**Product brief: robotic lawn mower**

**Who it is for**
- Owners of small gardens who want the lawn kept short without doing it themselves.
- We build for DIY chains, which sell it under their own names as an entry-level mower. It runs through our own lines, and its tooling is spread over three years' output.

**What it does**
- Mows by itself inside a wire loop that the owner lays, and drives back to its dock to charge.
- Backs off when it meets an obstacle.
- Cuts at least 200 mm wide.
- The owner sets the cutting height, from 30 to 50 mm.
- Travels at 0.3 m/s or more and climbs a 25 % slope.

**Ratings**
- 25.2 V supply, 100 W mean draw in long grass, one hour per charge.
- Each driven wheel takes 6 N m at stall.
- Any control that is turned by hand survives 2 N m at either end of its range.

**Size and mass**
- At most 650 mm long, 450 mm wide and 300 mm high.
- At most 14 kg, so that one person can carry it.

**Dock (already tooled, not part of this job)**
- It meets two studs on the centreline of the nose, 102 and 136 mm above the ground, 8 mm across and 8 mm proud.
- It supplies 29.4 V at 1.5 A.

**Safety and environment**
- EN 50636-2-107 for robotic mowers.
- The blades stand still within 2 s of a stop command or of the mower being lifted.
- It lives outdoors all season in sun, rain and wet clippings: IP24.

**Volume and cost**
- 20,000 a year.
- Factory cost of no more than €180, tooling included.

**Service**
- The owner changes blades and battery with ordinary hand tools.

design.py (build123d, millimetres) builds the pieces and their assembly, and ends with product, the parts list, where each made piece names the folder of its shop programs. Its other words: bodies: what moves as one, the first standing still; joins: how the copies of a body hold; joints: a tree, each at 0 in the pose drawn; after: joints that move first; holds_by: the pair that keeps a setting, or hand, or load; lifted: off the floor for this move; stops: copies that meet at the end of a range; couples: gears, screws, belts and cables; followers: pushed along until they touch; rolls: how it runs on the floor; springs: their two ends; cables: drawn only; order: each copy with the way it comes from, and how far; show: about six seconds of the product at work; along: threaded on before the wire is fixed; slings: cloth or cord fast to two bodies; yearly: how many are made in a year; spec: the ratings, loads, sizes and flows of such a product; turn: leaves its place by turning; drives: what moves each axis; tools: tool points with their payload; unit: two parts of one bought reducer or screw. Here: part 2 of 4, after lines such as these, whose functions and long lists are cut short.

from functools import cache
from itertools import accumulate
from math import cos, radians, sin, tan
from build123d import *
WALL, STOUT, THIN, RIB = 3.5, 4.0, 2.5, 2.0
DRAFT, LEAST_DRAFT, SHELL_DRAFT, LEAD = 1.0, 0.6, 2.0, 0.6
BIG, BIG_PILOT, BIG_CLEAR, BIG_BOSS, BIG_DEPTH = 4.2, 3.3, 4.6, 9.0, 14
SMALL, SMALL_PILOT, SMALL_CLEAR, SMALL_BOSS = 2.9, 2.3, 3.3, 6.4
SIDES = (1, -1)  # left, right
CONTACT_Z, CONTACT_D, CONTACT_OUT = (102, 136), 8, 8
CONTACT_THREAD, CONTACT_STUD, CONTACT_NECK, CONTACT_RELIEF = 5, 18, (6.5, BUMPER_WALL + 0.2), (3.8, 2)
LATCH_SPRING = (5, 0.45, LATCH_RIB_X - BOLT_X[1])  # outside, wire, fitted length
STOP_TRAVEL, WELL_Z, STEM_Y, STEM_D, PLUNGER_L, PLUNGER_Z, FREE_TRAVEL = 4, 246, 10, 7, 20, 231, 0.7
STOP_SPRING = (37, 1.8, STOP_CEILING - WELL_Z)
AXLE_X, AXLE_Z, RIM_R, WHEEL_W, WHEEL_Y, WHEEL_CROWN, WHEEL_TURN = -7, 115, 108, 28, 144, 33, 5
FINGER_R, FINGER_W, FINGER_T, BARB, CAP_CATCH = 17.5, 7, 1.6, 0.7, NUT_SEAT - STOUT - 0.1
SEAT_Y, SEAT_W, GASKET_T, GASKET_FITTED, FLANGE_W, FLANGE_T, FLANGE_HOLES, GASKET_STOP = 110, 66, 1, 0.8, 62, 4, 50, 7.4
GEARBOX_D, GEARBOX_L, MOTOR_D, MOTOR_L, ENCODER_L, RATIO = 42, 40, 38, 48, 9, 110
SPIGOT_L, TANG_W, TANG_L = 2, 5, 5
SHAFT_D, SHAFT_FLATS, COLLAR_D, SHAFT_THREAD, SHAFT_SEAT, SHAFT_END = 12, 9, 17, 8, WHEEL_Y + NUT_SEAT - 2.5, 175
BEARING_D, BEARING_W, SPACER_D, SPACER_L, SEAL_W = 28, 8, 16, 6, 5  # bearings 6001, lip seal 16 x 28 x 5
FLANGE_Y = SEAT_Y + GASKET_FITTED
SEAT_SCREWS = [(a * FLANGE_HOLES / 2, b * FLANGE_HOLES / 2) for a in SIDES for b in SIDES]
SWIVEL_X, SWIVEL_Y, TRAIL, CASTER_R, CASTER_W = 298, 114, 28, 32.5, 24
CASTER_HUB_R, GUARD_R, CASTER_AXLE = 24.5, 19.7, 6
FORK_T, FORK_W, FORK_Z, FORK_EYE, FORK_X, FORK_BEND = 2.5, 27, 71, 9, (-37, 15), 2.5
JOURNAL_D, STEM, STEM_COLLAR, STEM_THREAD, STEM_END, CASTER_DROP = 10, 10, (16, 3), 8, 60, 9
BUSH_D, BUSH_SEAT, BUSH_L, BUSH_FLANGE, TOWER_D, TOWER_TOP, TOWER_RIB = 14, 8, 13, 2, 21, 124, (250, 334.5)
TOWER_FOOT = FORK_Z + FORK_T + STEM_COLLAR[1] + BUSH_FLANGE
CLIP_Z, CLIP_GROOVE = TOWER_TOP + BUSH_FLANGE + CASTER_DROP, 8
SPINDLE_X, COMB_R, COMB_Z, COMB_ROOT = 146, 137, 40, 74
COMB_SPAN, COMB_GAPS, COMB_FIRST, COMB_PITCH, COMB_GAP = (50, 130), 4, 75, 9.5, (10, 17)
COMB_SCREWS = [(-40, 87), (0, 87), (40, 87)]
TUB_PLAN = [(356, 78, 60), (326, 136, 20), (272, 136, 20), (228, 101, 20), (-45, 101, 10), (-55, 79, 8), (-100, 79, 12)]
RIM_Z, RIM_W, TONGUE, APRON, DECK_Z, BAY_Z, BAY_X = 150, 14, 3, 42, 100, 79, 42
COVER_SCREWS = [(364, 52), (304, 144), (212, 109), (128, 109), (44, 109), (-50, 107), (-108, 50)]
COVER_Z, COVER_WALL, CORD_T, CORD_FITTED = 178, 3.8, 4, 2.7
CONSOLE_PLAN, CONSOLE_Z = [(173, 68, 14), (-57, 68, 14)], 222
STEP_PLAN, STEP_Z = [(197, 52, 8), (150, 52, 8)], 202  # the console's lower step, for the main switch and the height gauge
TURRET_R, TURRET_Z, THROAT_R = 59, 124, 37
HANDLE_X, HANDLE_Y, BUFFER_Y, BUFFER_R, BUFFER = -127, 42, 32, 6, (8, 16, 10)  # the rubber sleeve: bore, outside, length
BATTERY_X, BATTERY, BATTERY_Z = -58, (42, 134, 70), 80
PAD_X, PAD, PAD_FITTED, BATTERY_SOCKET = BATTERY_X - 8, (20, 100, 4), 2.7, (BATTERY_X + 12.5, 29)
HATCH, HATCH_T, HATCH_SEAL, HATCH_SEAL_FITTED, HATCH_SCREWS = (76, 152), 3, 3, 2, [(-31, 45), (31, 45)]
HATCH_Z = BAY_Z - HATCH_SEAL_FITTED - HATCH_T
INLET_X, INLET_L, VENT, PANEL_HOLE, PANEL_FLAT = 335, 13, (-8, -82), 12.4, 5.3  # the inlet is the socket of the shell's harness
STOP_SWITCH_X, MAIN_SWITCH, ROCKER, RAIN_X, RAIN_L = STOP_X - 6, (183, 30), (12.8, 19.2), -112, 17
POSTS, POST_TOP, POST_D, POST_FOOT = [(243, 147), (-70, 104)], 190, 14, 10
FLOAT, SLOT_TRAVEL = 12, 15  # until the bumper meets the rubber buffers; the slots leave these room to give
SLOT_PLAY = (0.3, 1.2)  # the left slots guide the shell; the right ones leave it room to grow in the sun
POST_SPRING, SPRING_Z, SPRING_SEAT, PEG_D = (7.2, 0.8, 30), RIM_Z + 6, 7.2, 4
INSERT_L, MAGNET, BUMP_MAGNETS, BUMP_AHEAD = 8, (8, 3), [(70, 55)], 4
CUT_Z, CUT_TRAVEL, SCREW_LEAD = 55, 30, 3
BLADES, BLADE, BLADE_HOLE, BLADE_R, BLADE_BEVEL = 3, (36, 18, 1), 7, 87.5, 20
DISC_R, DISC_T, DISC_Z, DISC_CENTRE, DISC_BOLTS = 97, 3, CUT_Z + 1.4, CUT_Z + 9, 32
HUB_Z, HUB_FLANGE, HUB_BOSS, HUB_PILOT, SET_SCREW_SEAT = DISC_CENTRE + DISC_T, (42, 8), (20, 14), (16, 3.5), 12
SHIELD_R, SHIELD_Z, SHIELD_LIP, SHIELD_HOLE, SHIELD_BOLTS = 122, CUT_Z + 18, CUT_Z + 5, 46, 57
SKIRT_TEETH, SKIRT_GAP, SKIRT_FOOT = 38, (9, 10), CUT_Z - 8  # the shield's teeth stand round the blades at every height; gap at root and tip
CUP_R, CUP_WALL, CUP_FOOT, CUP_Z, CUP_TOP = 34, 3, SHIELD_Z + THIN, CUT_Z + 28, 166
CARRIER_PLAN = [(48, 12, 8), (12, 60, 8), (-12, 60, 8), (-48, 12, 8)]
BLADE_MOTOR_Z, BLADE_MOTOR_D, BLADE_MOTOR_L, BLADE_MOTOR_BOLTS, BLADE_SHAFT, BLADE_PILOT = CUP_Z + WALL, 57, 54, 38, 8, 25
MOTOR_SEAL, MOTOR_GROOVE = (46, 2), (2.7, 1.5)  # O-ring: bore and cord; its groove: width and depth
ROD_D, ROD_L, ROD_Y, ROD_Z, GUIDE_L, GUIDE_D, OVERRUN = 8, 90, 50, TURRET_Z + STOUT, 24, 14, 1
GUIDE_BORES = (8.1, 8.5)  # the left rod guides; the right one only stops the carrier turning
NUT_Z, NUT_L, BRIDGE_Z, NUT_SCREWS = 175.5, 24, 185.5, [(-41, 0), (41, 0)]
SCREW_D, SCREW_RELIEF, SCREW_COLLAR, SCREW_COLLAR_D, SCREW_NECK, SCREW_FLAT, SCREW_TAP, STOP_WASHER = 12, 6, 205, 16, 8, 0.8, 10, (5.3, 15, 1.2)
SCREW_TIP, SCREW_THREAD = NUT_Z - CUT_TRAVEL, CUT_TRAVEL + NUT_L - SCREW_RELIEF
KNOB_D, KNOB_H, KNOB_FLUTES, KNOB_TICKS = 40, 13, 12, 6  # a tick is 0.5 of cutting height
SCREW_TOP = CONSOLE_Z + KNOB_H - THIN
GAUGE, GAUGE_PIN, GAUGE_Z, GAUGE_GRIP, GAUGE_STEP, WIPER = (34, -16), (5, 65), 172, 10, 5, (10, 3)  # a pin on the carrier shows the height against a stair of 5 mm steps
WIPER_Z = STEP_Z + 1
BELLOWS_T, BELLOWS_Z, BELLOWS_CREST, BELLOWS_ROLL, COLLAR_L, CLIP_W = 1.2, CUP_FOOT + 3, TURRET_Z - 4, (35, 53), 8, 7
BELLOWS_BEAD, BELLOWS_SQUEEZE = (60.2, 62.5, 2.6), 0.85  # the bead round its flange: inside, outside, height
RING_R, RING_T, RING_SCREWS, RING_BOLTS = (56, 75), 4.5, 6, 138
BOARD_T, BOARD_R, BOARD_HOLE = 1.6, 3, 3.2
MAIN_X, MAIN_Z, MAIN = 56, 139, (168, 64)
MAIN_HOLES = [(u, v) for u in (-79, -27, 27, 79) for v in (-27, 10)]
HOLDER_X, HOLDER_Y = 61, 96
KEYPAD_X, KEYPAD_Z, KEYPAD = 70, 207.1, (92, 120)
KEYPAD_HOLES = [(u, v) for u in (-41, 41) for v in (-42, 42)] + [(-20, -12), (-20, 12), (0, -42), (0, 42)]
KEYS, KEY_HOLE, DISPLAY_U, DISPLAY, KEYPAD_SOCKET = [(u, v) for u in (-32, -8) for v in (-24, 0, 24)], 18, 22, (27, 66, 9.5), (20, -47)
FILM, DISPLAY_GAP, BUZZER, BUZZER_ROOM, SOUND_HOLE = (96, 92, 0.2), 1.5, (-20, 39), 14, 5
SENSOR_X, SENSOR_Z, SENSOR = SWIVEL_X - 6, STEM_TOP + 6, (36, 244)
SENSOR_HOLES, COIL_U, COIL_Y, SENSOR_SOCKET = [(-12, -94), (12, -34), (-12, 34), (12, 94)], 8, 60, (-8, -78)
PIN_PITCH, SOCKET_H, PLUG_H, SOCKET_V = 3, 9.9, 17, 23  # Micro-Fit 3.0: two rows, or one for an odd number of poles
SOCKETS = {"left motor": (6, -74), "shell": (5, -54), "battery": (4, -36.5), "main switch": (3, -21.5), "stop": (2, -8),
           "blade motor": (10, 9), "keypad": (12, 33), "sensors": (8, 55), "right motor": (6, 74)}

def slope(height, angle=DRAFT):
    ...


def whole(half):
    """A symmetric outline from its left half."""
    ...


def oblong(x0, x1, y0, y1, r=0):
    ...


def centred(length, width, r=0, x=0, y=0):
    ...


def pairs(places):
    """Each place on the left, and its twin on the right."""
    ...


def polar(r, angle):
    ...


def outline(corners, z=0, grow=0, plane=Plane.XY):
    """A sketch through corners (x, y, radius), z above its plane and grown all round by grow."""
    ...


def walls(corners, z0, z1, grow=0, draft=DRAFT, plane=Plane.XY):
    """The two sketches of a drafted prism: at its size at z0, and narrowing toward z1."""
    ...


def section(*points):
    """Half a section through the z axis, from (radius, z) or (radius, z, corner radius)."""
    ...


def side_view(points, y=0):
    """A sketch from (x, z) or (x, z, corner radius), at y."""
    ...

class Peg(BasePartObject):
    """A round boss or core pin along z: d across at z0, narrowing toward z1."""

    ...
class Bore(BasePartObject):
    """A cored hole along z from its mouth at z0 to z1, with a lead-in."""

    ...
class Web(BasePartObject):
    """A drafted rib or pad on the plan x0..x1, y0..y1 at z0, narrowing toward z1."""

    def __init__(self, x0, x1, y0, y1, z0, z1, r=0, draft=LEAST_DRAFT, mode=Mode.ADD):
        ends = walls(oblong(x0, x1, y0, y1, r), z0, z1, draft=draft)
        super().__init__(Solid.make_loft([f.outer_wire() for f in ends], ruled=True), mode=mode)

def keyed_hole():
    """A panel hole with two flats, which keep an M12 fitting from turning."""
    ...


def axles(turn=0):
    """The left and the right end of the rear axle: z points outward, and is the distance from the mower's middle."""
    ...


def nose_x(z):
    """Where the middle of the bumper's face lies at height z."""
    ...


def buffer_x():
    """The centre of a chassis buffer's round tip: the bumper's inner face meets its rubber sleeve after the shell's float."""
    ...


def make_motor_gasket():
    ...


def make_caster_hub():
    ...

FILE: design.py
def make_caster_tyre():
    half = CASTER_W / 2
    with BuildPart() as tyre:
        revolve(section((CASTER_HUB_R - 1, -half + 0.3), (CASTER_R - 1.5, -half + 0.6, 4.5), (CASTER_R + 0.2, 0, 18), (CASTER_R - 1.5, half - 0.6, 4.5), (CASTER_HUB_R - 1, half - 0.3)), Axis.Z)
        add(make_caster_hub(), mode=Mode.SUBTRACT)
    return tyre.part


def make_thread_guard():
    """A pair of them, clamped between the fork's legs, forms the wheel's journal."""
    half = FORK_W / 2
    with BuildPart() as guard:
        revolve(section((0, 0), (JOURNAL_D / 2 - 0.5, 0), (JOURNAL_D / 2 - 0.12, 0.4), (JOURNAL_D / 2, half - 1.9), (GUARD_R, half - 1.9), (GUARD_R - 0.1, half - 0.5), (10, half), (0, half)), Axis.Z)
        Bore(CASTER_AXLE + 0.4, half, 0, lead=0.3)
    return guard.part


# ---------------------------------------------------------------- chassis, inner cover and guards

@cache
def tub_body(inset=0):
    """The chassis tub as a solid; with inset, the room inside it."""
    with BuildPart() as body:
        loft(walls(whole(TUB_PLAN), RIM_Z, BAY_Z + inset, -inset), ruled=True)
        extrude(outline(whole(TUB_PLAN), RIM_Z, -inset), TONGUE + inset, dir=(0, 0, 1))
        with BuildPart(mode=Mode.SUBTRACT):
            # the deck rises over the blades, and again round the motor carrier
            extrude(outline([(BAY_X - 4, BAY_Z - 9), (BAY_X + 6, DECK_Z, 6), (500, DECK_Z), (500, BAY_Z - 9)], 0, inset, Plane.XZ), 200, both=True)
            with Locations((SPINDLE_X, 0)):
                Peg(2 * (TURRET_R - STOUT + inset), TURRET_Z + inset, DECK_Z - 1, -DRAFT)
    return body.part


def make_motor_seat():
    """Frame, tube and bosses for the left gearmotor, from the middle of the tub's wall to the seat's face."""
    face = Plane((AXLE_X, SEAT_Y, AXLE_Z), x_dir=(1, 0, 0), z_dir=(0, 1, 0))
    depth, half = TUB_PLAN[3][1] - 2.3 - SEAT_Y, SEAT_W / 2
    with BuildPart() as seat:
        frame = [(-half, AXLE_Z - half), (half, AXLE_Z - half), (half + 0.7, RIM_Z - 1), (-half - 0.7, RIM_Z - 1)]
        extrude(side_view([(AXLE_X + x, z) for x, z in frame], SEAT_Y), depth, dir=(0, 1, 0))
        loft(walls(oblong(RIB - half, half - RIB, AXLE_Z - RIM_Z + 3, half - THIN), 0, depth, plane=face), ruled=True, mode=Mode.SUBTRACT)
        with Locations(face.location):
            Peg(GEARBOX_D + 9, 0, depth, -LEAST_DRAFT)
            with Locations(*SEAT_SCREWS):
                Peg(BIG_BOSS, 0, depth, -LEAST_DRAFT)
            with PolarLocations(0, 4, start_angle=45):
                Web(GEARBOX_D / 2 + 2, half * 1.33, -1, 1, 0, depth, draft=-LEAST_DRAFT)
    return seat.part


def ring_screws():
    return [polar(RING_BOLTS / 2, (k + 0.5) * 360 / RING_SCREWS) for k in range(RING_SCREWS)]


def deck_screws():
    """All that go up into the deck, about the spindle."""
    return pairs(COMB_SCREWS) + ring_screws()


def post_lug(x, y):
    """The plan of the lug that a shell post slides on."""
    return oblong(x - SPRING_SEAT - POST_SPRING[2] - 4, x + POST_D / 2 + 5, y - 42 + 14 * (x < 0), y + 11, 3)


@cache
def make_chassis():
    plan, floor, top = whole(TUB_PLAN), DECK_Z + STOUT - 0.5, RIM_Z - 0.5
    with BuildPart() as tub:
        add(tub_body())
        with BuildPart():
            # rim with the outer wall and its screw bosses, the carrying handle and the lugs of the shell posts
            loft(walls(plan, RIM_Z, RIM_Z - APRON, RIM_W), ruled=True)
            loft(walls(plan, RIM_Z - WALL, RIM_Z - APRON, RIM_W - WALL, -LEAST_DRAFT), ruled=True, mode=Mode.SUBTRACT)
            Web(HANDLE_X, -100, 8 - HANDLE_Y, HANDLE_Y - 8, RIM_Z - WALL, RIM_Z - APRON, draft=-DRAFT, mode=Mode.SUBTRACT)
            Web(HANDLE_X, -100, -HANDLE_Y, HANDLE_Y, RIM_Z, RIM_Z - WALL, r=6)
            Web(HANDLE_X + 0.2, HANDLE_X + 0.2 + WALL, 6 - HANDLE_Y, HANDLE_Y - 6, top, RIM_Z - 16)
            for side in SIDES:
                Web(HANDLE_X + 1, -112, side * (HANDLE_Y - 7), side * (HANDLE_Y - 4.2), top, RIM_Z - 15)
            # two buffers with pegs for rubber sleeves take a knock on the bumper straight into the rim
            root, tip = TUB_PLAN[0][0] + RIM_W - 2, buffer_x()
            rib = loft([outline(oblong(root, tip, -1.4, 1.4), top), outline(oblong(root, root + 6, -1, 1), RIM_Z - 32)], ruled=True, mode=Mode.PRIVATE)
            with Locations(*pairs([(0, BUFFER_Y)])):
                Web(root, tip, 0.1 - BUFFER_R, BUFFER_R - 0.1, RIM_Z, RIM_Z - WALL)
                add(rib)
                with Locations((tip, 0)):
                    Peg(2 * BUFFER_R, RIM_Z, RIM_Z - WALL)
                    Peg(BUFFER[0] + 0.5, RIM_Z, RIM_Z + BUFFER[2])
                    Peg(3, RIM_Z + BUFFER[2], RIM_Z, mode=Mode.SUBTRACT)
            with Locations(*pairs(COVER_SCREWS)):
                Peg(BIG_BOSS, top, RIM_Z - BIG_DEPTH - THIN)
            with BuildPart():
                for x, y in POSTS:
                    loft(walls(post_lug(x, y), RIM_Z, RIM_Z - WALL), ruled=True)
                    with Locations((x - SPRING_SEAT - POST_SPRING[2], y)):
                        for side in SIDES:
                            Web(-3, 0, side * (PEG_D / 2 + 0.3), side * 8, top, SPRING_Z + 5)
                    for rib_x in (-SLOT_TRAVEL - 19, -SLOT_TRAVEL - 9, 9):  # clear of the post's washer
                        Web(x + rib_x - 1, x + rib_x + 1, y - 46 + 16 * (x < 0), y + 9, top, RIM_Z - 16)
                add(make_motor_seat())
                mirror(about=Plane.XZ)
        add(tub_body(STOUT), mode=Mode.SUBTRACT)
        with BuildPart():
            # sockets of the guide rods, bosses for the combs and the bellows' ring
            with Locations((SPINDLE_X, 0)):
                with Locations(*pairs([(0, ROD_Y)])):
                    Peg(GUIDE_D, ROD_Z - 1, CUP_TOP - CUT_TRAVEL - OVERRUN)
                with Locations(*deck_screws()):
                    Peg(BIG_BOSS, floor, DECK_Z + BIG_DEPTH + THIN)
                with PolarLocations(0, 12, start_angle=15):
                    Web(TURRET_R - 2, TURRET_R + 18, -1.2, 1.2, floor, TURRET_Z - 6)
            # caster towers, tied to the walls by ribs above and below the deck
            for side in SIDES:
                y = side * SWIVEL_Y
                for end, rib_end in ((TOWER_TOP, TOWER_TOP - 9), (TOWER_FOOT, TOWER_FOOT + 6)):
                    with Locations((SWIVEL_X, y)):
                        Peg(TOWER_D, floor, end)
                    Web(*TOWER_RIB, y - 1.3, y + 1.3, floor, rib_end)
                    Web(SWIVEL_X - 1.3, SWIVEL_X + 1.3, y, side * (TUB_PLAN[1][1] - 2.5), floor, rib_end)
            # ribs across the deck, and the pillars of the sensor board
            for x in (216, 250):
                Web(x - 1.1, x + 1.1, -99, 99, floor, floor + 10)
            with Locations(*((SENSOR_X + u, v) for u, v in SENSOR_HOLES)):
                Peg(SMALL_BOSS + 1.4, floor, SENSOR_Z)
            # slots of the board holder
            for x in (HOLDER_X - 1.35, HOLDER_X + THIN + 1.35):
                for side in SIDES:
                    Web(x - 1.25, x + 1.25, side * (HOLDER_Y - 7), side * (TUB_PLAN[3][1] - 2), floor, RIM_Z - 14)
            # battery bay and the bosses of its hatch
            with Locations((BATTERY_X, 0)):
                for side in SIDES:
                    Web(side * (BATTERY[0] / 2 + 0.5), side * (BATTERY[0] / 2 + 3), -60, 60, BAY_Z + 1, BAY_Z + 34)
                    Web(-9, -7, side * (BATTERY[1] / 2 + 0.5), side * (TUB_PLAN[-1][1] - 2), BAY_Z + 1, BAY_Z + 34)
                with Locations(*pairs(HATCH_SCREWS)):
                    Peg(BIG_BOSS, BAY_Z + 1, BAY_Z + BIG_DEPTH + 1)
        with BuildPart(mode=Mode.SUBTRACT):
            with Locations(*pairs(COVER_SCREWS)):
                Bore(BIG_PILOT, RIM_Z, RIM_Z - BIG_DEPTH, mode=Mode.ADD)
            with BuildSketch(Plane.XY.offset(RIM_Z - WALL)):
                for side, play in zip(SIDES, SLOT_PLAY):
                    with Locations(*((x - SLOT_TRAVEL / 2, side * y) for x, y in POSTS)):
                        SlotOverall(SLOT_TRAVEL + POST_FOOT + 0.2, POST_FOOT + play)
            extrude(amount=WALL)
            extrude(Pos(INLET_X, 0, DECK_Z) * keyed_hole(), STOUT)
            with Locations((SPINDLE_X, 0)):
                Peg(2 * THROAT_R, TURRET_Z - 1, ROD_Z + 1)
                with Locations(*pairs([(0, ROD_Y)])):
                    Bore(ROD_D - 0.08, CUP_TOP - CUT_TRAVEL - OVERRUN, ROD_Z, 0, mode=Mode.ADD)
                with Locations(*deck_screws()):
                    Bore(BIG_PILOT, DECK_Z, DECK_Z + BIG_DEPTH, mode=Mode.ADD)
            with Locations(*pairs([(SWIVEL_X, SWIVEL_Y)])):
                for mouth, way in ((TOWER_FOOT, 1), (TOWER_TOP, -1)):
                    Bore(BUSH_D, mouth, mouth + way * (BUSH_SEAT + 0.5), 0, mode=Mode.ADD)
                    Peg(BUSH_D - 0.3, mouth, DECK_Z + STOUT / 2)
            with Locations(*((SENSOR_X + u, v) for u, v in SENSOR_HOLES)):
                Bore(SMALL_PILOT, SENSOR_Z, SENSOR_Z - 10, lead=0.3, mode=Mode.ADD)
                Peg(4.4, DECK_Z, SENSOR_Z - 12)
            with Locations((BATTERY_X, 0)):
                Web(-BATTERY[0] / 2 - 0.5, BATTERY[0] / 2 + 0.5, -BATTERY[1] / 2 - 0.5, BATTERY[1] / 2 + 0.5, BAY_Z, BAY_Z + STOUT + 0.5, r=2, draft=-LEAST_DRAFT)
                with Locations(*pairs(HATCH_SCREWS)):
                    Bore(BIG_PILOT, BAY_Z, BAY_Z + BIG_DEPTH - 1.5, mode=Mode.ADD)
            with Locations(*axles()):
                Bore(GEARBOX_D + 1.5, SEAT_Y, SEAT_Y - 16, LEAST_DRAFT, mode=Mode.ADD)
                Web(-SEAT_W / 2 - 2, SEAT_W / 2 + 2, -50, 50, SEAT_Y, SEAT_Y + 20, draft=-DRAFT)
        with Locations(*axles()), Locations(*SEAT_SCREWS):  # the gearbox is screwed hard against collars that limit the gasket's squeeze
            Peg(GASKET_STOP, SEAT_Y, FLANGE_Y)
            Bore(BIG_PILOT, FLANGE_Y, FLANGE_Y - 12)
    return tub.part


@cache
def cover_body(inset=0):
    """The inner cover's hood and console as a solid; with inset, the room under them."""
    with BuildPart() as body:
        loft(walls(whole(TUB_PLAN), RIM_Z, COVER_Z - inset, -STOUT - 0.5 - inset, SHELL_DRAFT), ruled=True)
        for plan, top in ((STEP_PLAN, STEP_Z), (CONSOLE_PLAN, CONSOLE_Z)):
            loft(walls(whole(plan), COVER_Z - 5, top - inset, -inset, SHELL_DRAFT), ruled=True)
            fillet(body.edges().group_by(Axis.Z)[-1], 5 - inset)
    return body.part


def keypad_places(places):
    return [(KEYPAD_X + u, v) for u, v in places]


@cache
def make_inner_cover():
    plan, channel, ceiling = whole(TUB_PLAN), RIM_Z + TONGUE + CORD_FITTED, CONSOLE_Z - COVER_WALL + 0.5
    with BuildPart() as cover:
        # flange, and the channel that holds the sealing strip over the tub's edge
        loft(walls(plan, RIM_Z, RIM_Z + WALL, RIM_W), ruled=True)
        loft(walls(plan, RIM_Z, channel + COVER_WALL, 3.5), ruled=True)
        add(cover_body())
        with BuildPart(mode=Mode.SUBTRACT):
            loft(walls(plan, RIM_Z, channel, 0.6), ruled=True)
            loft(walls(plan, RIM_Z, channel, -STOUT - 0.9, -DRAFT), ruled=True, mode=Mode.SUBTRACT)
        add(cover_body(COVER_WALL), mode=Mode.SUBTRACT)
        with BuildPart():
            # sockets of the guide rods, bearing of the height screw, bosses of the keypad board, ribs over the battery
            with Locations((SPINDLE_X, 0)):
                with Locations(*pairs([(0, ROD_Y)])):
                    Peg(GUIDE_D + 0.6, ceiling, CUP_TOP + GUIDE_L + OVERRUN)
                Peg(GUIDE_D + 0.6, ceiling, SCREW_COLLAR + 0.2)
            with Locations(*keypad_places(KEYPAD_HOLES)):
                Peg(SMALL_BOSS, ceiling, KEYPAD_Z + BOARD_T)
            with Locations(*pairs([(PAD_X, 14), (PAD_X, 42)])):
                Web(-9, 9, -1.3, 1.3, COVER_Z - 1, BATTERY_Z + BATTERY[2] + PAD_FITTED)
            # seat of the gauge pin's wiper, and the stair that the pin's top is read against
            with Locations((SPINDLE_X + GAUGE[0], GAUGE[1])):
                Peg(WIPER[0] + 2 * RIB, STEP_Z - 0.5, WIPER_Z + WIPER[1])
                for k in range(CUT_TRAVEL // GAUGE_STEP + 1):
                    Web(-1.3, 1.3, WIPER[0] / 2 + 1 + 1.2 * k, 20, STEP_Z - 0.5, GAUGE_Z + GAUGE_PIN[1] - CUT_TRAVEL + k * GAUGE_STEP)
        with BuildPart(mode=Mode.SUBTRACT):
            with Locations(*pairs(COVER_SCREWS)):
                Peg(BIG_CLEAR, RIM_Z, RIM_Z + WALL, 0)
            with Locations((SPINDLE_X, 0)):
                with Locations(*pairs([(0, ROD_Y)])):
                    Bore(ROD_D + 0.75, CUP_TOP + GUIDE_L + OVERRUN, CONSOLE_Z - COVER_WALL, lead=1, mode=Mode.ADD)
                Bore(SCREW_NECK + 0.45, SCREW_COLLAR + 0.2, CONSOLE_Z, mode=Mode.ADD)
                Bore(SCREW_NECK + 3.2, CONSOLE_Z, CONSOLE_Z - 2.6, 0, 0.3, mode=Mode.ADD)  # for an O-ring 8 x 2
                with PolarLocations(0, KNOB_TICKS, start_angle=90):
                    Web(KNOB_D / 2 + 0.5, KNOB_D / 2 + 3.2, -0.5, 0.5, CONSOLE_Z, CONSOLE_Z - 0.4)
                with Locations(GAUGE):
                    Bore(WIPER[0] - 0.6, WIPER_Z + WIPER[1], WIPER_Z, 0, 0.4, mode=Mode.ADD)
                    Bore(GAUGE_PIN[0] + 1.5, STEP_Z - COVER_WALL, WIPER_Z, lead=1, mode=Mode.ADD)
            with Locations(MAIN_SWITCH):  # thinned to the panel that the rocker switch takes
                Web(-8, 8, -13, 13, STEP_Z - COVER_WALL, STEP_Z - THIN, r=1)
                Web(-ROCKER[0] / 2 - 0.1, ROCKER[0] / 2 + 0.1, -ROCKER[1] / 2 - 0.05, ROCKER[1] / 2 + 0.05, STEP_Z - THIN, STEP_Z, draft=0)
            with Locations((KEYPAD_X + DISPLAY_U, 0)):  # keeps the cover off the display's glass
                Web(-DISPLAY[0] / 2 - 1.5, DISPLAY[0] / 2 + 1.5, -DISPLAY[1] / 2 - 1.5, DISPLAY[1] / 2 + 1.5, CONSOLE_Z - COVER_WALL, CONSOLE_Z - COVER_WALL + DISPLAY_GAP, r=1)
            with Locations(*keypad_places([BUZZER])):
                Peg(BUZZER_ROOM, CONSOLE_Z - COVER_WALL, CONSOLE_Z - COVER_WALL + DISPLAY_GAP, DRAFT)
            with Locations(*keypad_places(KEYPAD_HOLES)):
                Bore(SMALL_PILOT, KEYPAD_Z + BOARD_T, CONSOLE_Z - COVER_WALL + 0.3, lead=0.3, mode=Mode.ADD)
            with BuildSketch(Plane.XY.offset(CONSOLE_Z)):
                with Locations(*keypad_places(KEYS)):
                    Circle(KEY_HOLE / 2)
                with Locations((KEYPAD_X + DISPLAY_U, 0)):
                    RectangleRounded(DISPLAY[0] - 7, DISPLAY[1] - 8, 2)
                with Locations(*keypad_places([BUZZER])):
                    Circle(SOUND_HOLE / 2)
                with Locations((STOP_SWITCH_X, 0)):
                    Circle(PANEL_HOLE / 2)
            extrude(amount=-COVER_WALL)
            with Locations(VENT):
                Peg(PANEL_HOLE, COVER_Z, COVER_Z - COVER_WALL, 0)
    return cover.part


def make_cover_seal():
    """A closed foam strip, drawn unsqueezed."""
    with BuildPart() as seal:
        extrude(outline(whole(TUB_PLAN), 0, 0.4), CORD_T, dir=(0, 0, 1))
        extrude(outline(whole(TUB_PLAN), 0, -STOUT - 0.4), CORD_T, dir=(0, 0, 1), mode=Mode.SUBTRACT)
    return seal.part


def make_battery_hatch():
    with BuildPart() as hatch:
        loft(walls(centred(*HATCH, 8), HATCH_T, 0), ruled=True)
        # the tray that carries the pack and centres the hatch, and spacers that limit the seal's squeeze
        loft(walls(centred(BATTERY[0], BATTERY[1], 2), HATCH_T, BATTERY_Z - HATCH_Z), ruled=True)
        for y in (-44, 0, 44):
            loft(walls(centred(BATTERY[0] - 2 * RIB, 44 - RIB, 1, y=y), BATTERY_Z - HATCH_Z, HATCH_T), ruled=True, mode=Mode.SUBTRACT)
        with Locations(*pairs(HATCH_SCREWS)):
            Peg(7.4, HATCH_T, HATCH_T + HATCH_SEAL_FITTED)
            Hole(BIG_CLEAR / 2)
    return hatch.part


def make_hatch_seal():
    with BuildPart() as seal:
        with BuildSketch():
            RectangleRounded(HATCH[0], HATCH[1], 8)
            RectangleRounded(BATTERY[0] + 1, BATTERY[1] + 1, 2, mode=Mode.SUBTRACT)
            with Locations(*pairs(HATCH_SCREWS)):
                Circle(3.8, mode=Mode.SUBTRACT)
        extrude(amount=HATCH_SEAL)
    return seal.part


def make_left_comb():
    """About the spindle's axis: an outer guard that lets the grass through."""
    lean = slope(DECK_Z - COMB_Z, LEAST_DRAFT)
    with BuildPart() as comb:
        revolve(section((0, DECK_Z), (COMB_R + lean, DECK_Z), (COMB_R, COMB_Z), (COMB_R - 3, COMB_Z), (COMB_R - 3 - lean, DECK_Z - WALL, 2), (0, DECK_Z - WALL)), Axis.Z)
        edge = COMB_SCREWS[0][1] - 8
        ends = [(edge / tan(radians(a)), edge) for a in COMB_SPAN]
        loft(walls([ends[0], polar(250, COMB_SPAN[0]), polar(250, COMB_SPAN[1]), ends[1]], DECK_Z, COMB_Z - 1), ruled=True, mode=Mode.INTERSECT)
        gap = extrude(outline([(-COMB_GAP[1] / 2, COMB_Z - 1), (COMB_GAP[1] / 2, COMB_Z - 1), (COMB_GAP[0] / 2, COMB_ROOT, 3), (-COMB_GAP[0] / 2, COMB_ROOT, 3)],
                              COMB_R, plane=Plane.YZ), 8, both=True, mode=Mode.PRIVATE)
        with PolarLocations(0, COMB_GAPS, start_angle=COMB_FIRST, angular_range=COMB_GAPS * COMB_PITCH):
            add(gap, mode=Mode.SUBTRACT)
        rib = loft([outline(oblong(COMB_R - 13, COMB_R - 1.5, -1.3, 1.3), DECK_Z - 1), outline(oblong(COMB_R - 4.5, COMB_R - 1.5, -0.7, 0.7), COMB_Z + 2)], ruled=True, mode=Mode.PRIVATE)
        with PolarLocations(0, COMB_GAPS + 1, start_angle=COMB_FIRST - COMB_PITCH / 2, angular_range=(COMB_GAPS + 1) * COMB_PITCH):
            add(rib)  # behind each tooth
        # the rear fin sweeps up behind the wheel
        extrude(side_view([(-42, COMB_Z - 0.5), (-70, COMB_Z + 8, 60), (-95, COMB_Z + 26), (-95, COMB_Z - 0.5)]), 200, both=True, mode=Mode.SUBTRACT)
        with Locations(*((x, y, DECK_Z) for x, y in COMB_SCREWS)):
            Hole(BIG_CLEAR / 2, WALL)
    return comb.part


def make_right_comb():
    with BuildPart() as comb:
        add(make_left_comb())
        mirror(about=Plane.XZ, mode=Mode.REPLACE)
    return comb.part


# ---------------------------------------------------------------- cutting unit, about the spindle's axis

def make_motor_carrier():
    lean = slope(CUP_TOP - CUP_FOOT, LEAST_DRAFT)
    with BuildPart() as carrier:
        loft(walls(whole(CARRIER_PLAN), CUP_TOP, CUP_TOP + WALL), ruled=True)
        Peg(2 * CUP_R, CUP_TOP, CUP_FOOT)
        Bore(2 * (CUP_R - CUP_WALL), CUP_TOP + WALL, BLADE_MOTOR_Z, LEAST_DRAFT)
        Peg(2 * (CUP_R - CUP_WALL - lean), CUP_FOOT, CUP_Z, mode=Mode.SUBTRACT)
        for side, bore in zip(SIDES, GUIDE_BORES):
            with Locations((0, side * ROD_Y)):
                Peg(GUIDE_D, CUP_TOP + 1, CUP_TOP + GUIDE_L)
                Bore(bore, CUP_TOP, CUP_TOP + GUIDE_L, draft=0)
        with Locations(*NUT_SCREWS):
            Peg(BIG_BOSS, CUP_TOP + 1, BRIDGE_Z - WALL)
            Bore(BIG_PILOT, BRIDGE_Z - WALL, BRIDGE_Z - WALL - BIG_DEPTH)
        with Locations(GAUGE):
            Peg(GAUGE_PIN[0] + 2 * THIN, CUP_TOP + 1, GAUGE_Z + GAUGE_GRIP)
            Bore(GAUGE_PIN[0] - 0.05, GAUGE_Z + GAUGE_GRIP, GAUGE_Z, 0)
            Peg(GAUGE_PIN[0] - 1.5, CUP_TOP, GAUGE_Z, mode=Mode.SUBTRACT)
        # the motor's O-ring lies outside its spigot and its screws
        inner, outer, groove = MOTOR_SEAL[0] / 2, MOTOR_SEAL[0] / 2 + MOTOR_GROOVE[0], BLADE_MOTOR_Z - MOTOR_GROOVE[1]
        revolve(section((inner, BLADE_MOTOR_Z), (inner, groove), (outer, groove), (outer, BLADE_MOTOR_Z)), Axis.Z, mode=Mode.SUBTRACT)
        with PolarLocations(SHIELD_BOLTS / 2, 4):
            Peg(SMALL_BOSS, CUP_Z + 1, CUP_FOOT)
            Bore(SMALL_PILOT, CUP_FOOT, CUP_Z + 1, lead=0.3)
        Bore(BLADE_PILOT + 0.1, BLADE_MOTOR_Z, CUP_Z, draft=0)
        with Locations((0, 0, BLADE_MOTOR_Z)), PolarLocations(BLADE_MOTOR_BOLTS / 2, 4, start_angle=45):
            Hole(2.25, WALL)
    return carrier.part


def make_height_nut():
    """A bridge over the motor, tapped for the height screw."""
    top, reach = BRIDGE_Z, NUT_SCREWS[1][0]
    with BuildPart() as nut:
        loft(walls(whole([(reach + 5, 7, 5), (0, 14, 40), (-reach - 5, 7, 5)]), top, top - WALL), ruled=True)
        for end in (NUT_Z, NUT_Z + NUT_L):
            Peg(SCREW_D + 5, top, end)
        with Locations(*pairs([(0, 5)])):
            Web(6 - reach, reach - 6, -1, 1, top - 1, top - 9)
        with Locations((0, 0, top)):
            Hole(SCREW_D / 2)
            with Locations(*NUT_SCREWS):
                Hole(BIG_CLEAR / 2)
    return nut.part


def make_height_screw():
    """The nut runs against the collar above and a washer below, so the hand's torque at either end loads only screw and nut."""
    r, collar, neck = SCREW_D / 2, SCREW_COLLAR_D / 2, SCREW_NECK / 2
    relief = SCREW_TIP + SCREW_THREAD
    with BuildPart() as screw:
        revolve(section((0, SCREW_TIP), (r - 2, SCREW_TIP), (r, SCREW_TIP + 2), (r, relief), (r - 2, relief), (r - 2, relief + SCREW_RELIEF), (collar, relief + SCREW_RELIEF),
                        (collar, SCREW_COLLAR), (neck, SCREW_COLLAR), (neck, SCREW_TOP - LEAD), (neck - LEAD, SCREW_TOP), (0, SCREW_TOP)), Axis.Z)
        with PolarLocations(0, 2):
            Web(neck - SCREW_FLAT, r, -r, r, CONSOLE_Z + 1, SCREW_TOP, draft=0, mode=Mode.SUBTRACT)
        for d, drill, face, way in ((4, 3.3, SCREW_TOP, -1), (5, 4.2, SCREW_TIP, 1)):  # M4 for the knob, M5 for the washer
            end = face + way * SCREW_TAP
            Peg(d, face, end, 0, Mode.SUBTRACT)
            revolve(section((0, end), (drill / 2, end), (drill / 2, end + way * (3 - 0.3 * drill)), (0, end + way * 3)), Axis.Z, mode=Mode.SUBTRACT)
    return screw.part


def make_height_knob():
    top = CONSOLE_Z + KNOB_H
    with BuildPart() as knob:
        Peg(KNOB_D, CONSOLE_Z + 0.5, top, SHELL_DRAFT)
        fillet(knob.edges().group_by(Axis.Z)[-1], 1.5)
        with PolarLocations(KNOB_D / 2 + 3, KNOB_FLUTES, start_angle=180 / KNOB_FLUTES):
            Peg(9, top + 1, CONSOLE_Z, SHELL_DRAFT, Mode.SUBTRACT)
        Peg(KNOB_D - 7, CONSOLE_Z, SCREW_TOP, SHELL_DRAFT, Mode.SUBTRACT)
        Peg(GUIDE_D + 0.5, SCREW_TOP, CONSOLE_Z)
        with BuildPart(mode=Mode.SUBTRACT):
            Peg(SCREW_NECK + 0.1, SCREW_TOP, CONSOLE_Z, -LEAST_DRAFT)
            with PolarLocations(0, 2):
                Web(SCREW_NECK / 2 - SCREW_FLAT + 0.05, SCREW_NECK, -SCREW_NECK, SCREW_NECK, SCREW_TOP, CONSOLE_Z + 1.5, mode=Mode.SUBTRACT)
        Web(-0.6, 0.6, 8, KNOB_D / 2 - 3, top, top - 0.4, mode=Mode.SUBTRACT)  # pointer
        with Locations((0, 0, top)):
            Hole(2.25, THIN)
    return knob.part


def bellows_skins():
    """The bellows' upper and lower face as (radius, z), from the collar on the cup over its one rolling fold to the flange under the deck."""
    cup, collar, t = CUP_R - slope(CUP_TOP - BELLOWS_Z, LEAST_DRAFT) - 0.1, BELLOWS_Z + COLLAR_L, BELLOWS_T
    (near, far), (inside, outside, bead), bend = BELLOWS_ROLL, BELLOWS_BEAD, 8.5
    upper = [(cup, BELLOWS_Z), (cup, collar), (near, BELLOWS_CREST, bend), (far, BELLOWS_CREST, bend), (far + 1.2, DECK_Z, 1), (outside, DECK_Z)]
    lower = [(cup + t, BELLOWS_Z), (cup + t, collar), (near + t, BELLOWS_CREST - t, bend - t), (far - t, BELLOWS_CREST - t, bend - t), (far + 1.2 - t, DECK_Z - t, 1 + t),
             (inside, DECK_Z - t), (inside + 0.1, DECK_Z - bead), (outside - 0.1, DECK_Z - bead)]
    return upper, lower


def make_bellows():
    """Its flange is drawn unsqueezed."""
    upper, lower = bellows_skins()
    with BuildPart() as bellows:
        revolve(section(*lower, *reversed(upper)), Axis.Z)
    return bellows.part


def make_bellows_ring():
    """Screwed hard against the deck; it squeezes the bellows' flange and keeps its bead in a groove."""
    (bore, r), (inside, outside, bead), foot = RING_R, BELLOWS_BEAD, DECK_Z - RING_T
    land, groove = DECK_Z - BELLOWS_SQUEEZE * BELLOWS_T, DECK_Z - BELLOWS_SQUEEZE * bead
    with BuildPart() as ring:
        revolve(section((bore + 0.1, foot, 1), (r - 0.1, foot, 1), (r, DECK_Z), (outside + 0.9, DECK_Z), (outside + 0.8, groove), (inside - 0.2, groove), (inside - 0.3, land), (bore, land)), Axis.Z)
        with Locations(*((x, y, DECK_Z) for x, y in ring_screws())):
            Hole(BIG_CLEAR / 2, RING_T)
    return ring.part


def make_blade_shield():
    top, cup = SHIELD_Z + THIN, CUP_R - slope(CUP_TOP - CUP_FOOT, LEAST_DRAFT) + 0.2
    with BuildPart() as shield:
        revolve(section((SHIELD_HOLE / 2, top), (cup, top), (cup, BELLOWS_Z), (cup + RIB, BELLOWS_Z), (cup + RIB, top), (SHIELD_R - 9, top, 10), (SHIELD_R, SHIELD_LIP),
                        (SHIELD_R - 0.2, SKIRT_FOOT), (SHIELD_R - 2.7, SKIRT_FOOT), (SHIELD_R - 2.9, SHIELD_LIP), (SHIELD_R - 10.4, SHIELD_Z, 7.5), (40.1, SHIELD_Z), (40, HUB_Z + 1.5), (38.2, HUB_Z + 1.5), (38.1, SHIELD_Z),
                        (SHIELD_HOLE / 2, SHIELD_Z)), Axis.Z)
        root, tip = SKIRT_GAP[0] / 2, SKIRT_GAP[1] / 2
        gap = extrude(outline([(-tip, SKIRT_FOOT), (tip, SKIRT_FOOT), (root, SHIELD_LIP), (-root, SHIELD_LIP)], SHIELD_R, plane=Plane.YZ), 4, both=True, mode=Mode.PRIVATE)
        with PolarLocations(0, SKIRT_TEETH):
            add(gap, mode=Mode.SUBTRACT)
        with PolarLocations(0, 8, start_angle=22.5):
            Web(cup + 1, SHIELD_R - 18, -0.9, 0.9, top - 0.5, top + 2)
        with Locations((0, 0, top)), PolarLocations(SHIELD_BOLTS / 2, 4):
            Hole(SMALL_CLEAR / 2, THIN)
    return shield.part

def make_disc_hub():
    r, boss, pilot = HUB_FLANGE[0] / 2, HUB_BOSS[0] / 2, HUB_PILOT[0] / 2
    with BuildPart() as hub:
        revolve(section((2.25, -HUB_PILOT[1]), (pilot - LEAD, -HUB_PILOT[1]), (pilot, LEAD - HUB_PILOT[1]), (pilot, 0), (r, 0), (r, HUB_FLANGE[1]), (boss, HUB_FLANGE[1]),
                        (boss, HUB_BOSS[1]), (2.25, HUB_BOSS[1])), Axis.Z)
        Bore(BLADE_SHAFT, HUB_BOSS[1], 0, 0, 0.5)
        with PolarLocations(DISC_BOLTS / 2, 4, start_angle=45):
            Hole(2)  # M4
        with Locations(Location((0, 0, HUB_FLANGE[1] / 2), (0, 90, 0))):  # M4 set screw
            Peg(4, 0, r, 0, Mode.SUBTRACT)
            Peg(4.5, SET_SCREW_SEAT, r, 0, Mode.SUBTRACT)
    return hub.part


def make_blade_disc():
    top = DISC_Z + DISC_T
    with BuildPart() as disc:
        # dished, with a ring that runs inside the shield's ring as a labyrinth
        revolve(section((HUB_PILOT[0] / 2 + 0.05, DISC_CENTRE), (43, DISC_CENTRE, 8), (68, DISC_Z, 11), (DISC_R, DISC_Z), (DISC_R - 0.1, top), (68.5, top, 8), (43.5, HUB_Z, 11),
                        (36.1, HUB_Z), (36, HUB_Z + 4), (34.2, HUB_Z + 4), (34.1, HUB_Z), (HUB_PILOT[0] / 2 + 0.05, HUB_Z)), Axis.Z)
        with PolarLocations(BLADE_R, BLADES):
            Peg(11, top - 1, DISC_Z + INSERT_L + 3)
            Bore(5, DISC_Z, DISC_Z + INSERT_L + 1, 0, 0.2)
        with Locations((0, 0, HUB_Z)), PolarLocations(DISC_BOLTS / 2, 4, start_angle=45):
            Hole(2.25, DISC_T)
    return disc.part


def make_blade():
    """About its pivot; both long edges cut."""
    length, width, t = BLADE
    bevel = t / tan(radians(BLADE_BEVEL))
    with BuildPart() as blade:
        with BuildSketch():
            with Locations((length / 2 - width / 2, 0)):
                RectangleRounded(length, width, 1)
            Circle(BLADE_HOLE / 2, mode=Mode.SUBTRACT)
        extrude(amount=t)
        extrude(outline([(-width / 2, 0), (width / 2, 0), (width / 2 - bevel, t), (bevel - width / 2, t)], plane=Plane.YZ), length, both=True, mode=Mode.INTERSECT)
    return blade.part


# ---------------------------------------------------------------- boards, their holder, the keypad film and the springs

def board(size, holes):
    with BuildPart() as bare:
        with BuildSketch():
            RectangleRounded(*size, BOARD_R)
            with Locations(*holes):
                Circle(BOARD_HOLE / 2, mode=Mode.SUBTRACT)
        extrude(amount=BOARD_T)
    return bare.part


def make_main_board():
    return board(MAIN, MAIN_HOLES)


def make_keypad_board():
    return board(KEYPAD, KEYPAD_HOLES)


def make_sensor_board():
    return board(SENSOR, SENSOR_HOLES)


def make_board_holder():
    """In the main board's own axes; its ears slide into the chassis, and the cover holds it down."""
    back, foot, head = MAIN_X - HOLDER_X, DECK_Z + STOUT - MAIN_Z, COVER_Z - COVER_WALL - MAIN_Z - 0.2
    with BuildPart() as holder:
        half = [(HOLDER_Y, foot, 2), (HOLDER_Y, 4, 2), (MAIN[0] / 2, 4, 2), (MAIN[0] / 2, head, 2)]
        loft(walls([*half, *((-u, v, r) for u, v, r in reversed(half))], back - THIN, back), ruled=True)
        for v in (-27, 10, 31):
            Web(MAIN_HOLES[0][0], -MAIN_HOLES[0][0], v - 0.9, v + 0.9, back - THIN + 0.5, back - THIN - 7)
        with Locations(*MAIN_HOLES):
            Peg(SMALL_BOSS, back - 1, 0)
            Peg(SMALL_BOSS, back - 1, -11)
            Bore(SMALL_PILOT, 0, -9.2, lead=0.3)
    return holder.part


def make_keypad_film():
    with BuildPart() as film:
        with BuildSketch():
            RectangleRounded(FILM[0], FILM[1], 5)
        extrude(amount=FILM[2])
    return film.part


def coil(outside, wire, length):
    with BuildPart() as spring:
        revolve(section((outside / 2 - wire, 0), (outside / 2, 0), (outside / 2, length), (outside / 2 - wire, length)), Axis.Z)
    return spring.part


def make_post_spring():
    return coil(*POST_SPRING)


def make_stop_spring():
    return coil(*STOP_SPRING)


def make_latch_spring():
    return coil(*LATCH_SPRING)


# ---------------------------------------------------------------- bought parts, to their catalogue sizes

def hexagon(flats, z=0):
    return outline([polar(flats / 2 / cos(radians(30)), 60 * k) for k in range(6)], z)


@cache
def make_ring(bore, outside, height):
    """Washers, lip seals, magnets and the rings of a bearing."""
    with BuildPart() as ring:
        revolve(section((bore / 2, 0), (outside / 2, 0), (outside / 2, height), (bore / 2, height)), Axis.Z)
    return ring.part


@cache
def make_insert(d):
    with BuildPart() as insert:
        Peg(d + 1, 0, -INSERT_L, 0)
        Hole(d / 2)
    return insert.part


@cache
def make_screw(d, length, head, height, point=0.5, key=2.5):
    """A screw with its head on z = 0 and a six-sided drive."""
    r, tip = d / 2, min(point, 0.4 * d)
    with BuildPart() as screw:
        revolve(section((0, -length), (r - tip, -length), (r, point - length), (r, 0), (head / 2, 0), (head / 2, height, min(0.7 * height, 0.25 * (head - key))), (0, height)), Axis.Z)
        extrude(hexagon(key, height), 0.6 * height, dir=(0, 0, -1), mode=Mode.SUBTRACT)
    return screw.part


def make_tapping_screw(d, length):
    return make_screw(d, length, round(1.9 * d, 1), round(0.83 * d, 1), 0.8 * d, round(0.7 * d, 1))


def make_set_screw(d, length):
    with BuildPart() as screw:
        revolve(section((0, -length), (d / 2 - 0.5, -length), (d / 2, 0.5 - length), (d / 2, 0), (0, 0)), Axis.Z)
        extrude(hexagon(d / 2), 2, dir=(0, 0, -1), mode=Mode.SUBTRACT)
    return screw.part


@cache
def make_nut(d, flats, height, collar=0):
    with BuildPart() as nut:
        extrude(hexagon(flats), height, dir=(0, 0, 1))
        if collar:
            Peg(flats - 0.8, height, height + collar, 20)
        Hole(d / 2)
    return nut.part


def make_blade_screw():
    """M4 with a shoulder that the blade swings on; z = 0 bears on the disc."""
    shoulder, head = DISC_Z - CUT_Z, 2.4
    with BuildPart() as screw:
        revolve(section((0, -7), (1.5, -7), (2, -6.5), (2, 0), (BLADE_HOLE / 2 - 0.15, 0), (BLADE_HOLE / 2 - 0.15, shoulder), (5, shoulder), (5, shoulder + head, 1.5), (0, shoulder + head)), Axis.Z)
        extrude(hexagon(3, shoulder + head), 2, dir=(0, 0, -1), mode=Mode.SUBTRACT)
    return screw.part


def make_rivet(d, grip):
    with BuildPart() as rivet:
        revolve(section((0, 0.6 * d), (0.875 * d, 0.6 * d, 0.58 * d), (0.875 * d, 0), (d / 2, 0), (d / 2, -grip), (0.875 * d, -grip), (0.875 * d, -grip - 0.6 * d, 0.58 * d),
                        (0, -grip - 0.6 * d)), Axis.Z)
    return rivet.part


def make_dowel(d, length):
    with BuildPart() as pin:
        Peg(d, 0, length, 0)
        chamfer(pin.edges().filter_by(GeomType.CIRCLE), 0.3)
    return pin.part


def make_e_clip():
    with BuildPart() as clip:
        with BuildSketch():
            Circle(CLIP_GROOVE)
            Circle(CLIP_GROOVE / 2, mode=Mode.SUBTRACT)
            Polygon((0, -3), (9, -4.5), (9, 4.5), (0, 3), align=None, mode=Mode.SUBTRACT)
        extrude(amount=1)
    return clip.part


def make_o_ring(bore, cord):
    with BuildPart() as ring:
        Torus((bore + cord) / 2, cord / 2)
    return ring.part


def make_harness_socket():
    """Fitted from inside the tub with its lead already on; z = 0 is its sealing face, and M8 x 1 in its mouth takes the plug."""
    with BuildPart() as socket:
        revolve(section((0, 8 - INLET_L), (4, 8 - INLET_L), (4, -INLET_L), (6, -INLET_L), (6, 0), (9, 0), (9, 3, 1), (5, 3), (5, 12, 1.5), (0, 12)), Axis.Z)
        for side in SIDES:
            Web(side * PANEL_FLAT, side * 7, -7, 7, 0, -INLET_L, draft=0, mode=Mode.SUBTRACT)
    return socket.part


def make_harness_plug():
    """The lead leaves at the side. Its coupling screw is drawn as one with the body"""
    with BuildPart() as plug:
        revolve(section((0, -13), (5.5, -13, 2), (5.5, 0), (4, 0), (4, 6.5), (3.5, 7), (0, 7)), Axis.Z)
        with Locations(Location((0, 0, -8), (0, 90, 0))):
            Peg(7, 0, 16, 0)
    return plug.part


def make_hose_clip(bore):
    with BuildPart() as clip:
        add(make_ring(bore, bore + 1.4, CLIP_W))
        Web(bore / 2 + 0.3, bore / 2 + 4, -4, 4, 0, CLIP_W, draft=0)
    return clip.part


def make_ring_terminal():
    with BuildPart() as terminal:
        add(make_ring(CONTACT_THREAD + 0.3, 10, 0.8))
        extrude(side_view([(4, 0), (5, 0), (8, 1), (13, 1), (13, 1.8), (8, 1.8), (5, 0.8), (4, 0.8)]), 1.6, both=True)
        with Locations(Location((0, 0, 3), (0, 90, 0))):
            Peg(4.2, 8.5, 16, 0)
    return terminal.part


def make_wheel_gearbox():
    """Three-stage planetary reducer; z = 0 is the back of its square flange."""
    with BuildPart() as case:
        extrude(outline(centred(FLANGE_W, FLANGE_W, 6)), FLANGE_T, dir=(0, 0, 1))
        with Locations(*SEAT_SCREWS):
            Hole(2.25)
        Peg(GEARBOX_D, 0, -GEARBOX_L, 0)
        Peg(BEARING_D, FLANGE_T, FLANGE_T + SPIGOT_L, 0)
        revolve(section((0, -GEARBOX_L), (4.5, -GEARBOX_L), (4.5, 3 - GEARBOX_L), (GEARBOX_D / 2 - 3, 3 - GEARBOX_L), (GEARBOX_D / 2 - 3, -4), (SHAFT_D / 2 + 0.03, -4),
                        (SHAFT_D / 2 + 0.03, FLANGE_T + SPIGOT_L), (0, FLANGE_T + SPIGOT_L)), Axis.Z, mode=Mode.SUBTRACT)
    return case.part


def make_gearbox_output():
    """The planet carriers, their teeth undrawn, and the output shaft with its tang."""
    face = FLANGE_T + SPIGOT_L
    with BuildPart() as output:
        Peg(SHAFT_D, -5, face + TANG_L, 0)
        with Locations(*pairs([(0, TANG_W / 2 + 3)])):
            Web(-SHAFT_D, SHAFT_D, -3, 3, face, face + TANG_L, draft=0, mode=Mode.SUBTRACT)
        Peg(GEARBOX_D - 7, -4.05, 3.05 - GEARBOX_L, 0)
        Peg(9, -GEARBOX_L, 12 - GEARBOX_L, 0, Mode.SUBTRACT)
    return output.part


def make_wheel_motor():
    """Can and magnets; z = 0 is the face that meets the gearbox."""
    r = MOTOR_D / 2
    with BuildPart() as can:
        revolve(section((2.03, 0), (r, 0, 1), (r, -MOTOR_L), (2.03, -MOTOR_L), (2.03, 5 - MOTOR_L), (r - 6, 5 - MOTOR_L), (r - 6, -4), (2.03, -4)), Axis.Z)
    return can.part


def make_wheel_rotor():
    """Armature with the sun pinion in front and the encoder's magnet behind."""
    r = MOTOR_D / 2 - 6.5
    with BuildPart() as rotor:
        revolve(section((0, 11), (4, 11), (4, 1), (2, 1), (2, -4.05), (4, -4.05), (4, -7), (r, -7), (r, 13 - MOTOR_L), (5, 13 - MOTOR_L), (5, 5.05 - MOTOR_L), (2, 5.05 - MOTOR_L),
                        (2, -MOTOR_L - 2), (9, -MOTOR_L - 2), (9, -MOTOR_L - 5), (0, -MOTOR_L - 5)), Axis.Z)
    return rotor.part


def make_wheel_encoder():
    with BuildPart() as cap:
        revolve(section((MOTOR_D / 2, 0), (MOTOR_D / 2, -ENCODER_L, 2), (0, -ENCODER_L), (0, -6), (10, -6), (10, 0)), Axis.Z)
    return cap.part


def make_blade_motor():
    """Case and stator; z = 0 is the mounting face, with four M4 holes."""
    r, bore = BLADE_MOTOR_D / 2, BLADE_SHAFT / 2 + 0.03
    with BuildPart() as case:
        revolve(section((bore, -2), (BLADE_PILOT / 2, -2), (BLADE_PILOT / 2, 0), (r, 0, 1), (r, BLADE_MOTOR_L, 2), (0, BLADE_MOTOR_L), (0, BLADE_MOTOR_L - 3), (bore, BLADE_MOTOR_L - 3),
                        (bore, BLADE_MOTOR_L - 10), (14.5, BLADE_MOTOR_L - 10), (14.5, 8), (bore, 8)), Axis.Z)
        with PolarLocations(BLADE_MOTOR_BOLTS / 2, 4, start_angle=45):
            Peg(4, 0, 8, 0, Mode.SUBTRACT)
    return case.part


def make_blade_rotor():
    """Magnets on a shaft with a flat, and M4 in its end."""
    r, end = BLADE_SHAFT / 2, HUB_Z - BLADE_MOTOR_Z
    with BuildPart() as rotor:
        revolve(section((2, end), (r - 0.5, end), (r - 0.01, end + 0.5), (r - 0.01, 8.05), (14, 8.05), (14, BLADE_MOTOR_L - 10.05), (r, BLADE_MOTOR_L - 10.05), (r, BLADE_MOTOR_L - 4),
                        (0, BLADE_MOTOR_L - 4), (0, end + 11), (2, end + 11)), Axis.Z)
        Web(r - 0.5, r, -r, r, end, end + 12, draft=0, mode=Mode.SUBTRACT)
    return rotor.part


def make_battery():
    with BuildPart() as pack:
        extrude(outline(centred(BATTERY[0], BATTERY[1], 6)), BATTERY[2], dir=(0, 0, 1))
        fillet(pack.edges().group_by(Axis.Z)[-1], 3)
    return pack.part


def make_battery_pad():
    """Drawn unsqueezed."""
    with BuildPart() as pad:
        extrude(outline(centred(PAD[0], PAD[1], 2)), PAD[2], dir=(0, 0, 1))
    return pad.part


def make_vent():
    with BuildPart() as vent:
        Peg(12, 0, -10, 0)
        extrude(hexagon(17), 3, dir=(0, 0, 1))
        Peg(15.5, 3, 6, 10)
    return vent.part


def make_stop_switch():
    with BuildPart() as switch:
        revolve(section((0, -22), (5, -22), (5, -14), (6, -14), (6, 0), (8.5, 0), (8.5, 3, 1), (4.05, 3), (4.05, -STOP_TRAVEL - 6), (0, -STOP_TRAVEL - 6)), Axis.Z)
    return switch.part


def make_switch_plunger():
    with BuildPart() as plunger:
        revolve(section((0, -6), (4, -6), (4, PLUNGER_Z - CONSOLE_Z, 1), (0, PLUNGER_Z - CONSOLE_Z)), Axis.Z)
    return plunger.part


def make_main_switch():
    with BuildPart() as switch:
        extrude(outline(centred(15, 21, 1)), 2, dir=(0, 0, 1))
        extrude(outline(centred(*ROCKER)), 11, dir=(0, 0, -1))
        extrude(outline([(-8, 2), (8, 2), (8, 5), (0, 3.4), (-8, 3)], plane=Plane.YZ), 5, both=True)
        with Locations(*pairs([(0, 3.5)])):
            Web(-2.4, 2.4, -0.4, 0.4, -11, -17, draft=0)
        for side in SIDES:  # snap arms that catch under the panel
            end, catch = side * ROCKER[1] / 2, -THIN - 0.05
            extrude(outline([(end - side, catch), (end + side * BARB, catch), (end, -10), (end - side, -10)], plane=Plane.YZ), 3, both=True)
            Web(-3, 3, end - side, end - 2.2 * side, 0, -9, draft=0, mode=Mode.SUBTRACT)
    return switch.part


def make_rain_sensor():
    with BuildPart() as sensor:
        revolve(section((0, 6 - RAIN_L), (3.45, 6 - RAIN_L), (3.45, -RAIN_L), (6, -RAIN_L), (6, 0), (11, 0), (11, 3, 1.5), (0, 3)), Axis.Z)
        for side in SIDES:
            Web(side * PANEL_FLAT, side * 7, -7, 7, 0, -RAIN_L, draft=0, mode=Mode.SUBTRACT)
        with Locations(*pairs([(0, 5)])):
            Peg(4, 3, 8, 0)
    return sensor.part


def make_rain_plug():
    """Its nose goes into the sensor's socket; the lead leaves at the side."""
    with BuildPart() as plug:
        revolve(section((0, -10), (5.5, -10, 2), (5.5, 0), (3.5, 0), (3.5, 4.5), (3, 5), (0, 5)), Axis.Z)
    return plug.part


def make_display():
    with BuildPart() as display:
        extrude(outline(centred(DISPLAY[0], DISPLAY[1], 1)), DISPLAY[2], dir=(0, 0, 1))
    return display.part


def make_boundary_coil():
    with BuildPart() as coil_body:
        revolve(section((0, 0), (6, 0), (6, 3), (5.2, 3), (5.2, 23), (6, 23), (6, 26), (0, 26)), Axis.Z)
    return coil_body.part


def connector_size(poles, less=0):
    rows = 1 if poles % 2 else 2
    return PIN_PITCH * poles / rows + 3.7 - less, PIN_PITCH * rows + 1.4 - less


@cache
def make_socket(poles):
    """A keyed header; the ramp on its side takes the plug's latch."""
    side = connector_size(poles)[1] / 2
    with BuildPart() as socket:
        extrude(outline(centred(*connector_size(poles))), SOCKET_H, dir=(0, 0, 1))
        extrude(outline(centred(*connector_size(poles, 1.6)), 3), SOCKET_H, dir=(0, 0, 1), mode=Mode.SUBTRACT)
        Web(-0.7, 0.7, side - 0.1, side + 1.3, 6.5, 8.5, draft=0)
    return socket.part


@cache
def make_plug(poles):
    side = connector_size(poles)[1] / 2
    with BuildPart() as plug:
        extrude(outline(centred(*connector_size(poles, 1.6)), 3), SOCKET_H - 3, dir=(0, 0, 1))
        extrude(outline(centred(*connector_size(poles)), SOCKET_H), PLUG_H - SOCKET_H, dir=(0, 0, 1))
        latch = [(-0.1, PLUG_H - 3), (1.5, PLUG_H - 3), (1.5, 6.4), (0.8, 6.4), (1.5, 4.6), (2.5, 4.6), (2.5, PLUG_H - 1), (-0.1, PLUG_H - 1)]
        extrude(outline([(side + y, z) for y, z in latch], plane=Plane.YZ), 1.7, both=True)
    return plug.part


# ---------------------------------------------------------------- assembly

UP, DOWN, AHEAD, BEHIND = (0, 0, 0), (180, 0, 0), (0, 90, 0), (0, -90, 0)
SPINDLE = Location((SPINDLE_X, 0, 0))
SWIVELS = [Location((SWIVEL_X, side * SWIVEL_Y, 0)) for side in SIDES]
CASTER_AXLES = [swivel * Location((-TRAIL, 0, CASTER_R), (90, 0, 0)) for swivel in SWIVELS]
CONTACTS = [Location((nose_x(z - CONTACT_D / 2), 0, z), AHEAD) for z in CONTACT_Z]
CONTACT_STACK = list(accumulate((CONTACT_NECK[1], 1, 4.7, 0.8)))  # how far behind the head washer, nut, terminal and lock nut begin
BLADE_PIVOTS = [SPINDLE * Rot(0, 0, k * 360 / BLADES) * Pos(BLADE_R, 0, 0) for k in range(BLADES)]
MAIN_BOARD = Location(Plane((MAIN_X, 0, MAIN_Z), x_dir=(0, -1, 0), z_dir=(-1, 0, 0)))
KEYPAD_BOARD, SENSOR_BOARD = Location((KEYPAD_X, 0, KEYPAD_Z)), Location((SENSOR_X, 0, SENSOR_Z))
CONNECTORS = [(poles, MAIN_BOARD * Pos(u, SOCKET_V, BOARD_T)) for poles, u in SOCKETS.values()] + [
    (SOCKETS["keypad"][0], KEYPAD_BOARD * Location((*KEYPAD_SOCKET, 0), DOWN)), (SOCKETS["sensors"][0], SENSOR_BOARD * Location((*SENSOR_SOCKET, 0), DOWN) * Rot(0, 0, 90)),
    (SOCKETS["battery"][0], Location((*BATTERY_SOCKET, BATTERY_Z + BATTERY[2]), (0, 0, 90)))]
INLET = Location((INLET_X, 0, DECK_Z + STOUT))


def spots(places, z, turn=UP):
    return [Location((x, y, z), turn) for x, y in places]


def circle_of(d, z, start=45, turn=DOWN):
    return [SPINDLE * Location((*polar(d / 2, start + 90 * k), z), turn) for k in range(4)]


def connectors(poles):
    return [place for count, place in CONNECTORS if count == poles]


if __name__ == "__main__":
    big_screw, small_screw = make_tapping_screw(BIG, 16), make_tapping_screw(SMALL, 9.5)
    lock_nut, panel_nut, magnet = make_nut(8, 13, 6.8, 2.4), make_nut(12, 15, 4), make_ring(0, *MAGNET)
    button_screw = make_screw(4, 10, 7.6, 2.2)
    drives, wheels = axles(), axles(WHEEL_TURN)
    assembly = Compound(children=[
        Location((0, 0, 0)) * make_chassis(),  # Chassis-1
        *[place * make_ring(*BUFFER) for place in spots(pairs([(buffer_x(), BUFFER_Y)]), RIM_Z)],  # Buffer
        INLET * make_harness_socket(),  # Harness socket-1
        INLET * Location((0, 0, -STOUT), DOWN) * panel_nut,  # Harness nut-1
        INLET * Pos(0, 0, -INLET_L) * make_harness_plug(),  # Harness plug-1
        Location((0, 0, RIM_Z + TONGUE + CORD_FITTED - CORD_T)) * make_cover_seal(),  # Cover seal-1
        Location((0, 0, 0)) * make_inner_cover(),  # Inner cover-1
        *[place * big_screw for place in spots(pairs(COVER_SCREWS), RIM_Z + WALL)],  # Cover screw
        SPINDLE * make_left_comb(),  # Left comb-1
        SPINDLE * make_right_comb(),  # Right comb-1
        *[SPINDLE * place * big_screw for place in spots(pairs(COMB_SCREWS), DECK_Z - WALL, DOWN)],  # Comb screw
        Location((BATTERY_X, 0, BATTERY_Z)) * make_battery(),  # Battery-1
        Location((PAD_X, 0, BATTERY_Z + BATTERY[2])) * make_battery_pad(),  # Battery pad-1
        Location((BATTERY_X, 0, HATCH_Z + HATCH_T)) * make_hatch_seal(),  # Hatch seal-1
        Location((BATTERY_X, 0, HATCH_Z)) * make_battery_hatch(),  # Battery hatch-1
        *[Pos(BATTERY_X, 0, 0) * place * big_screw for place in spots(pairs(HATCH_SCREWS), HATCH_Z, DOWN)],  # Hatch screw

        *[drive * Pos(0, 0, FLANGE_Y - GASKET_T) * make_motor_gasket() for drive in drives],  # Motor gasket
        *[drive * Pos(0, 0, FLANGE_Y) * make_wheel_gearbox() for drive in drives],  # Wheel gearbox
        *[wheel * Pos(0, 0, FLANGE_Y) * make_gearbox_output() for wheel in wheels],  # Gearbox output
        *[drive * Pos(0, 0, FLANGE_Y - GEARBOX_L) * make_wheel_motor() for drive in drives],  # Wheel motor
        *[drive * Pos(0, 0, FLANGE_Y - GEARBOX_L) * make_wheel_rotor() for drive in drives],  # Wheel rotor
        *[drive * Pos(0, 0, FLANGE_Y - GEARBOX_L - MOTOR_L) * make_wheel_encoder() for drive in drives],  # Wheel encoder
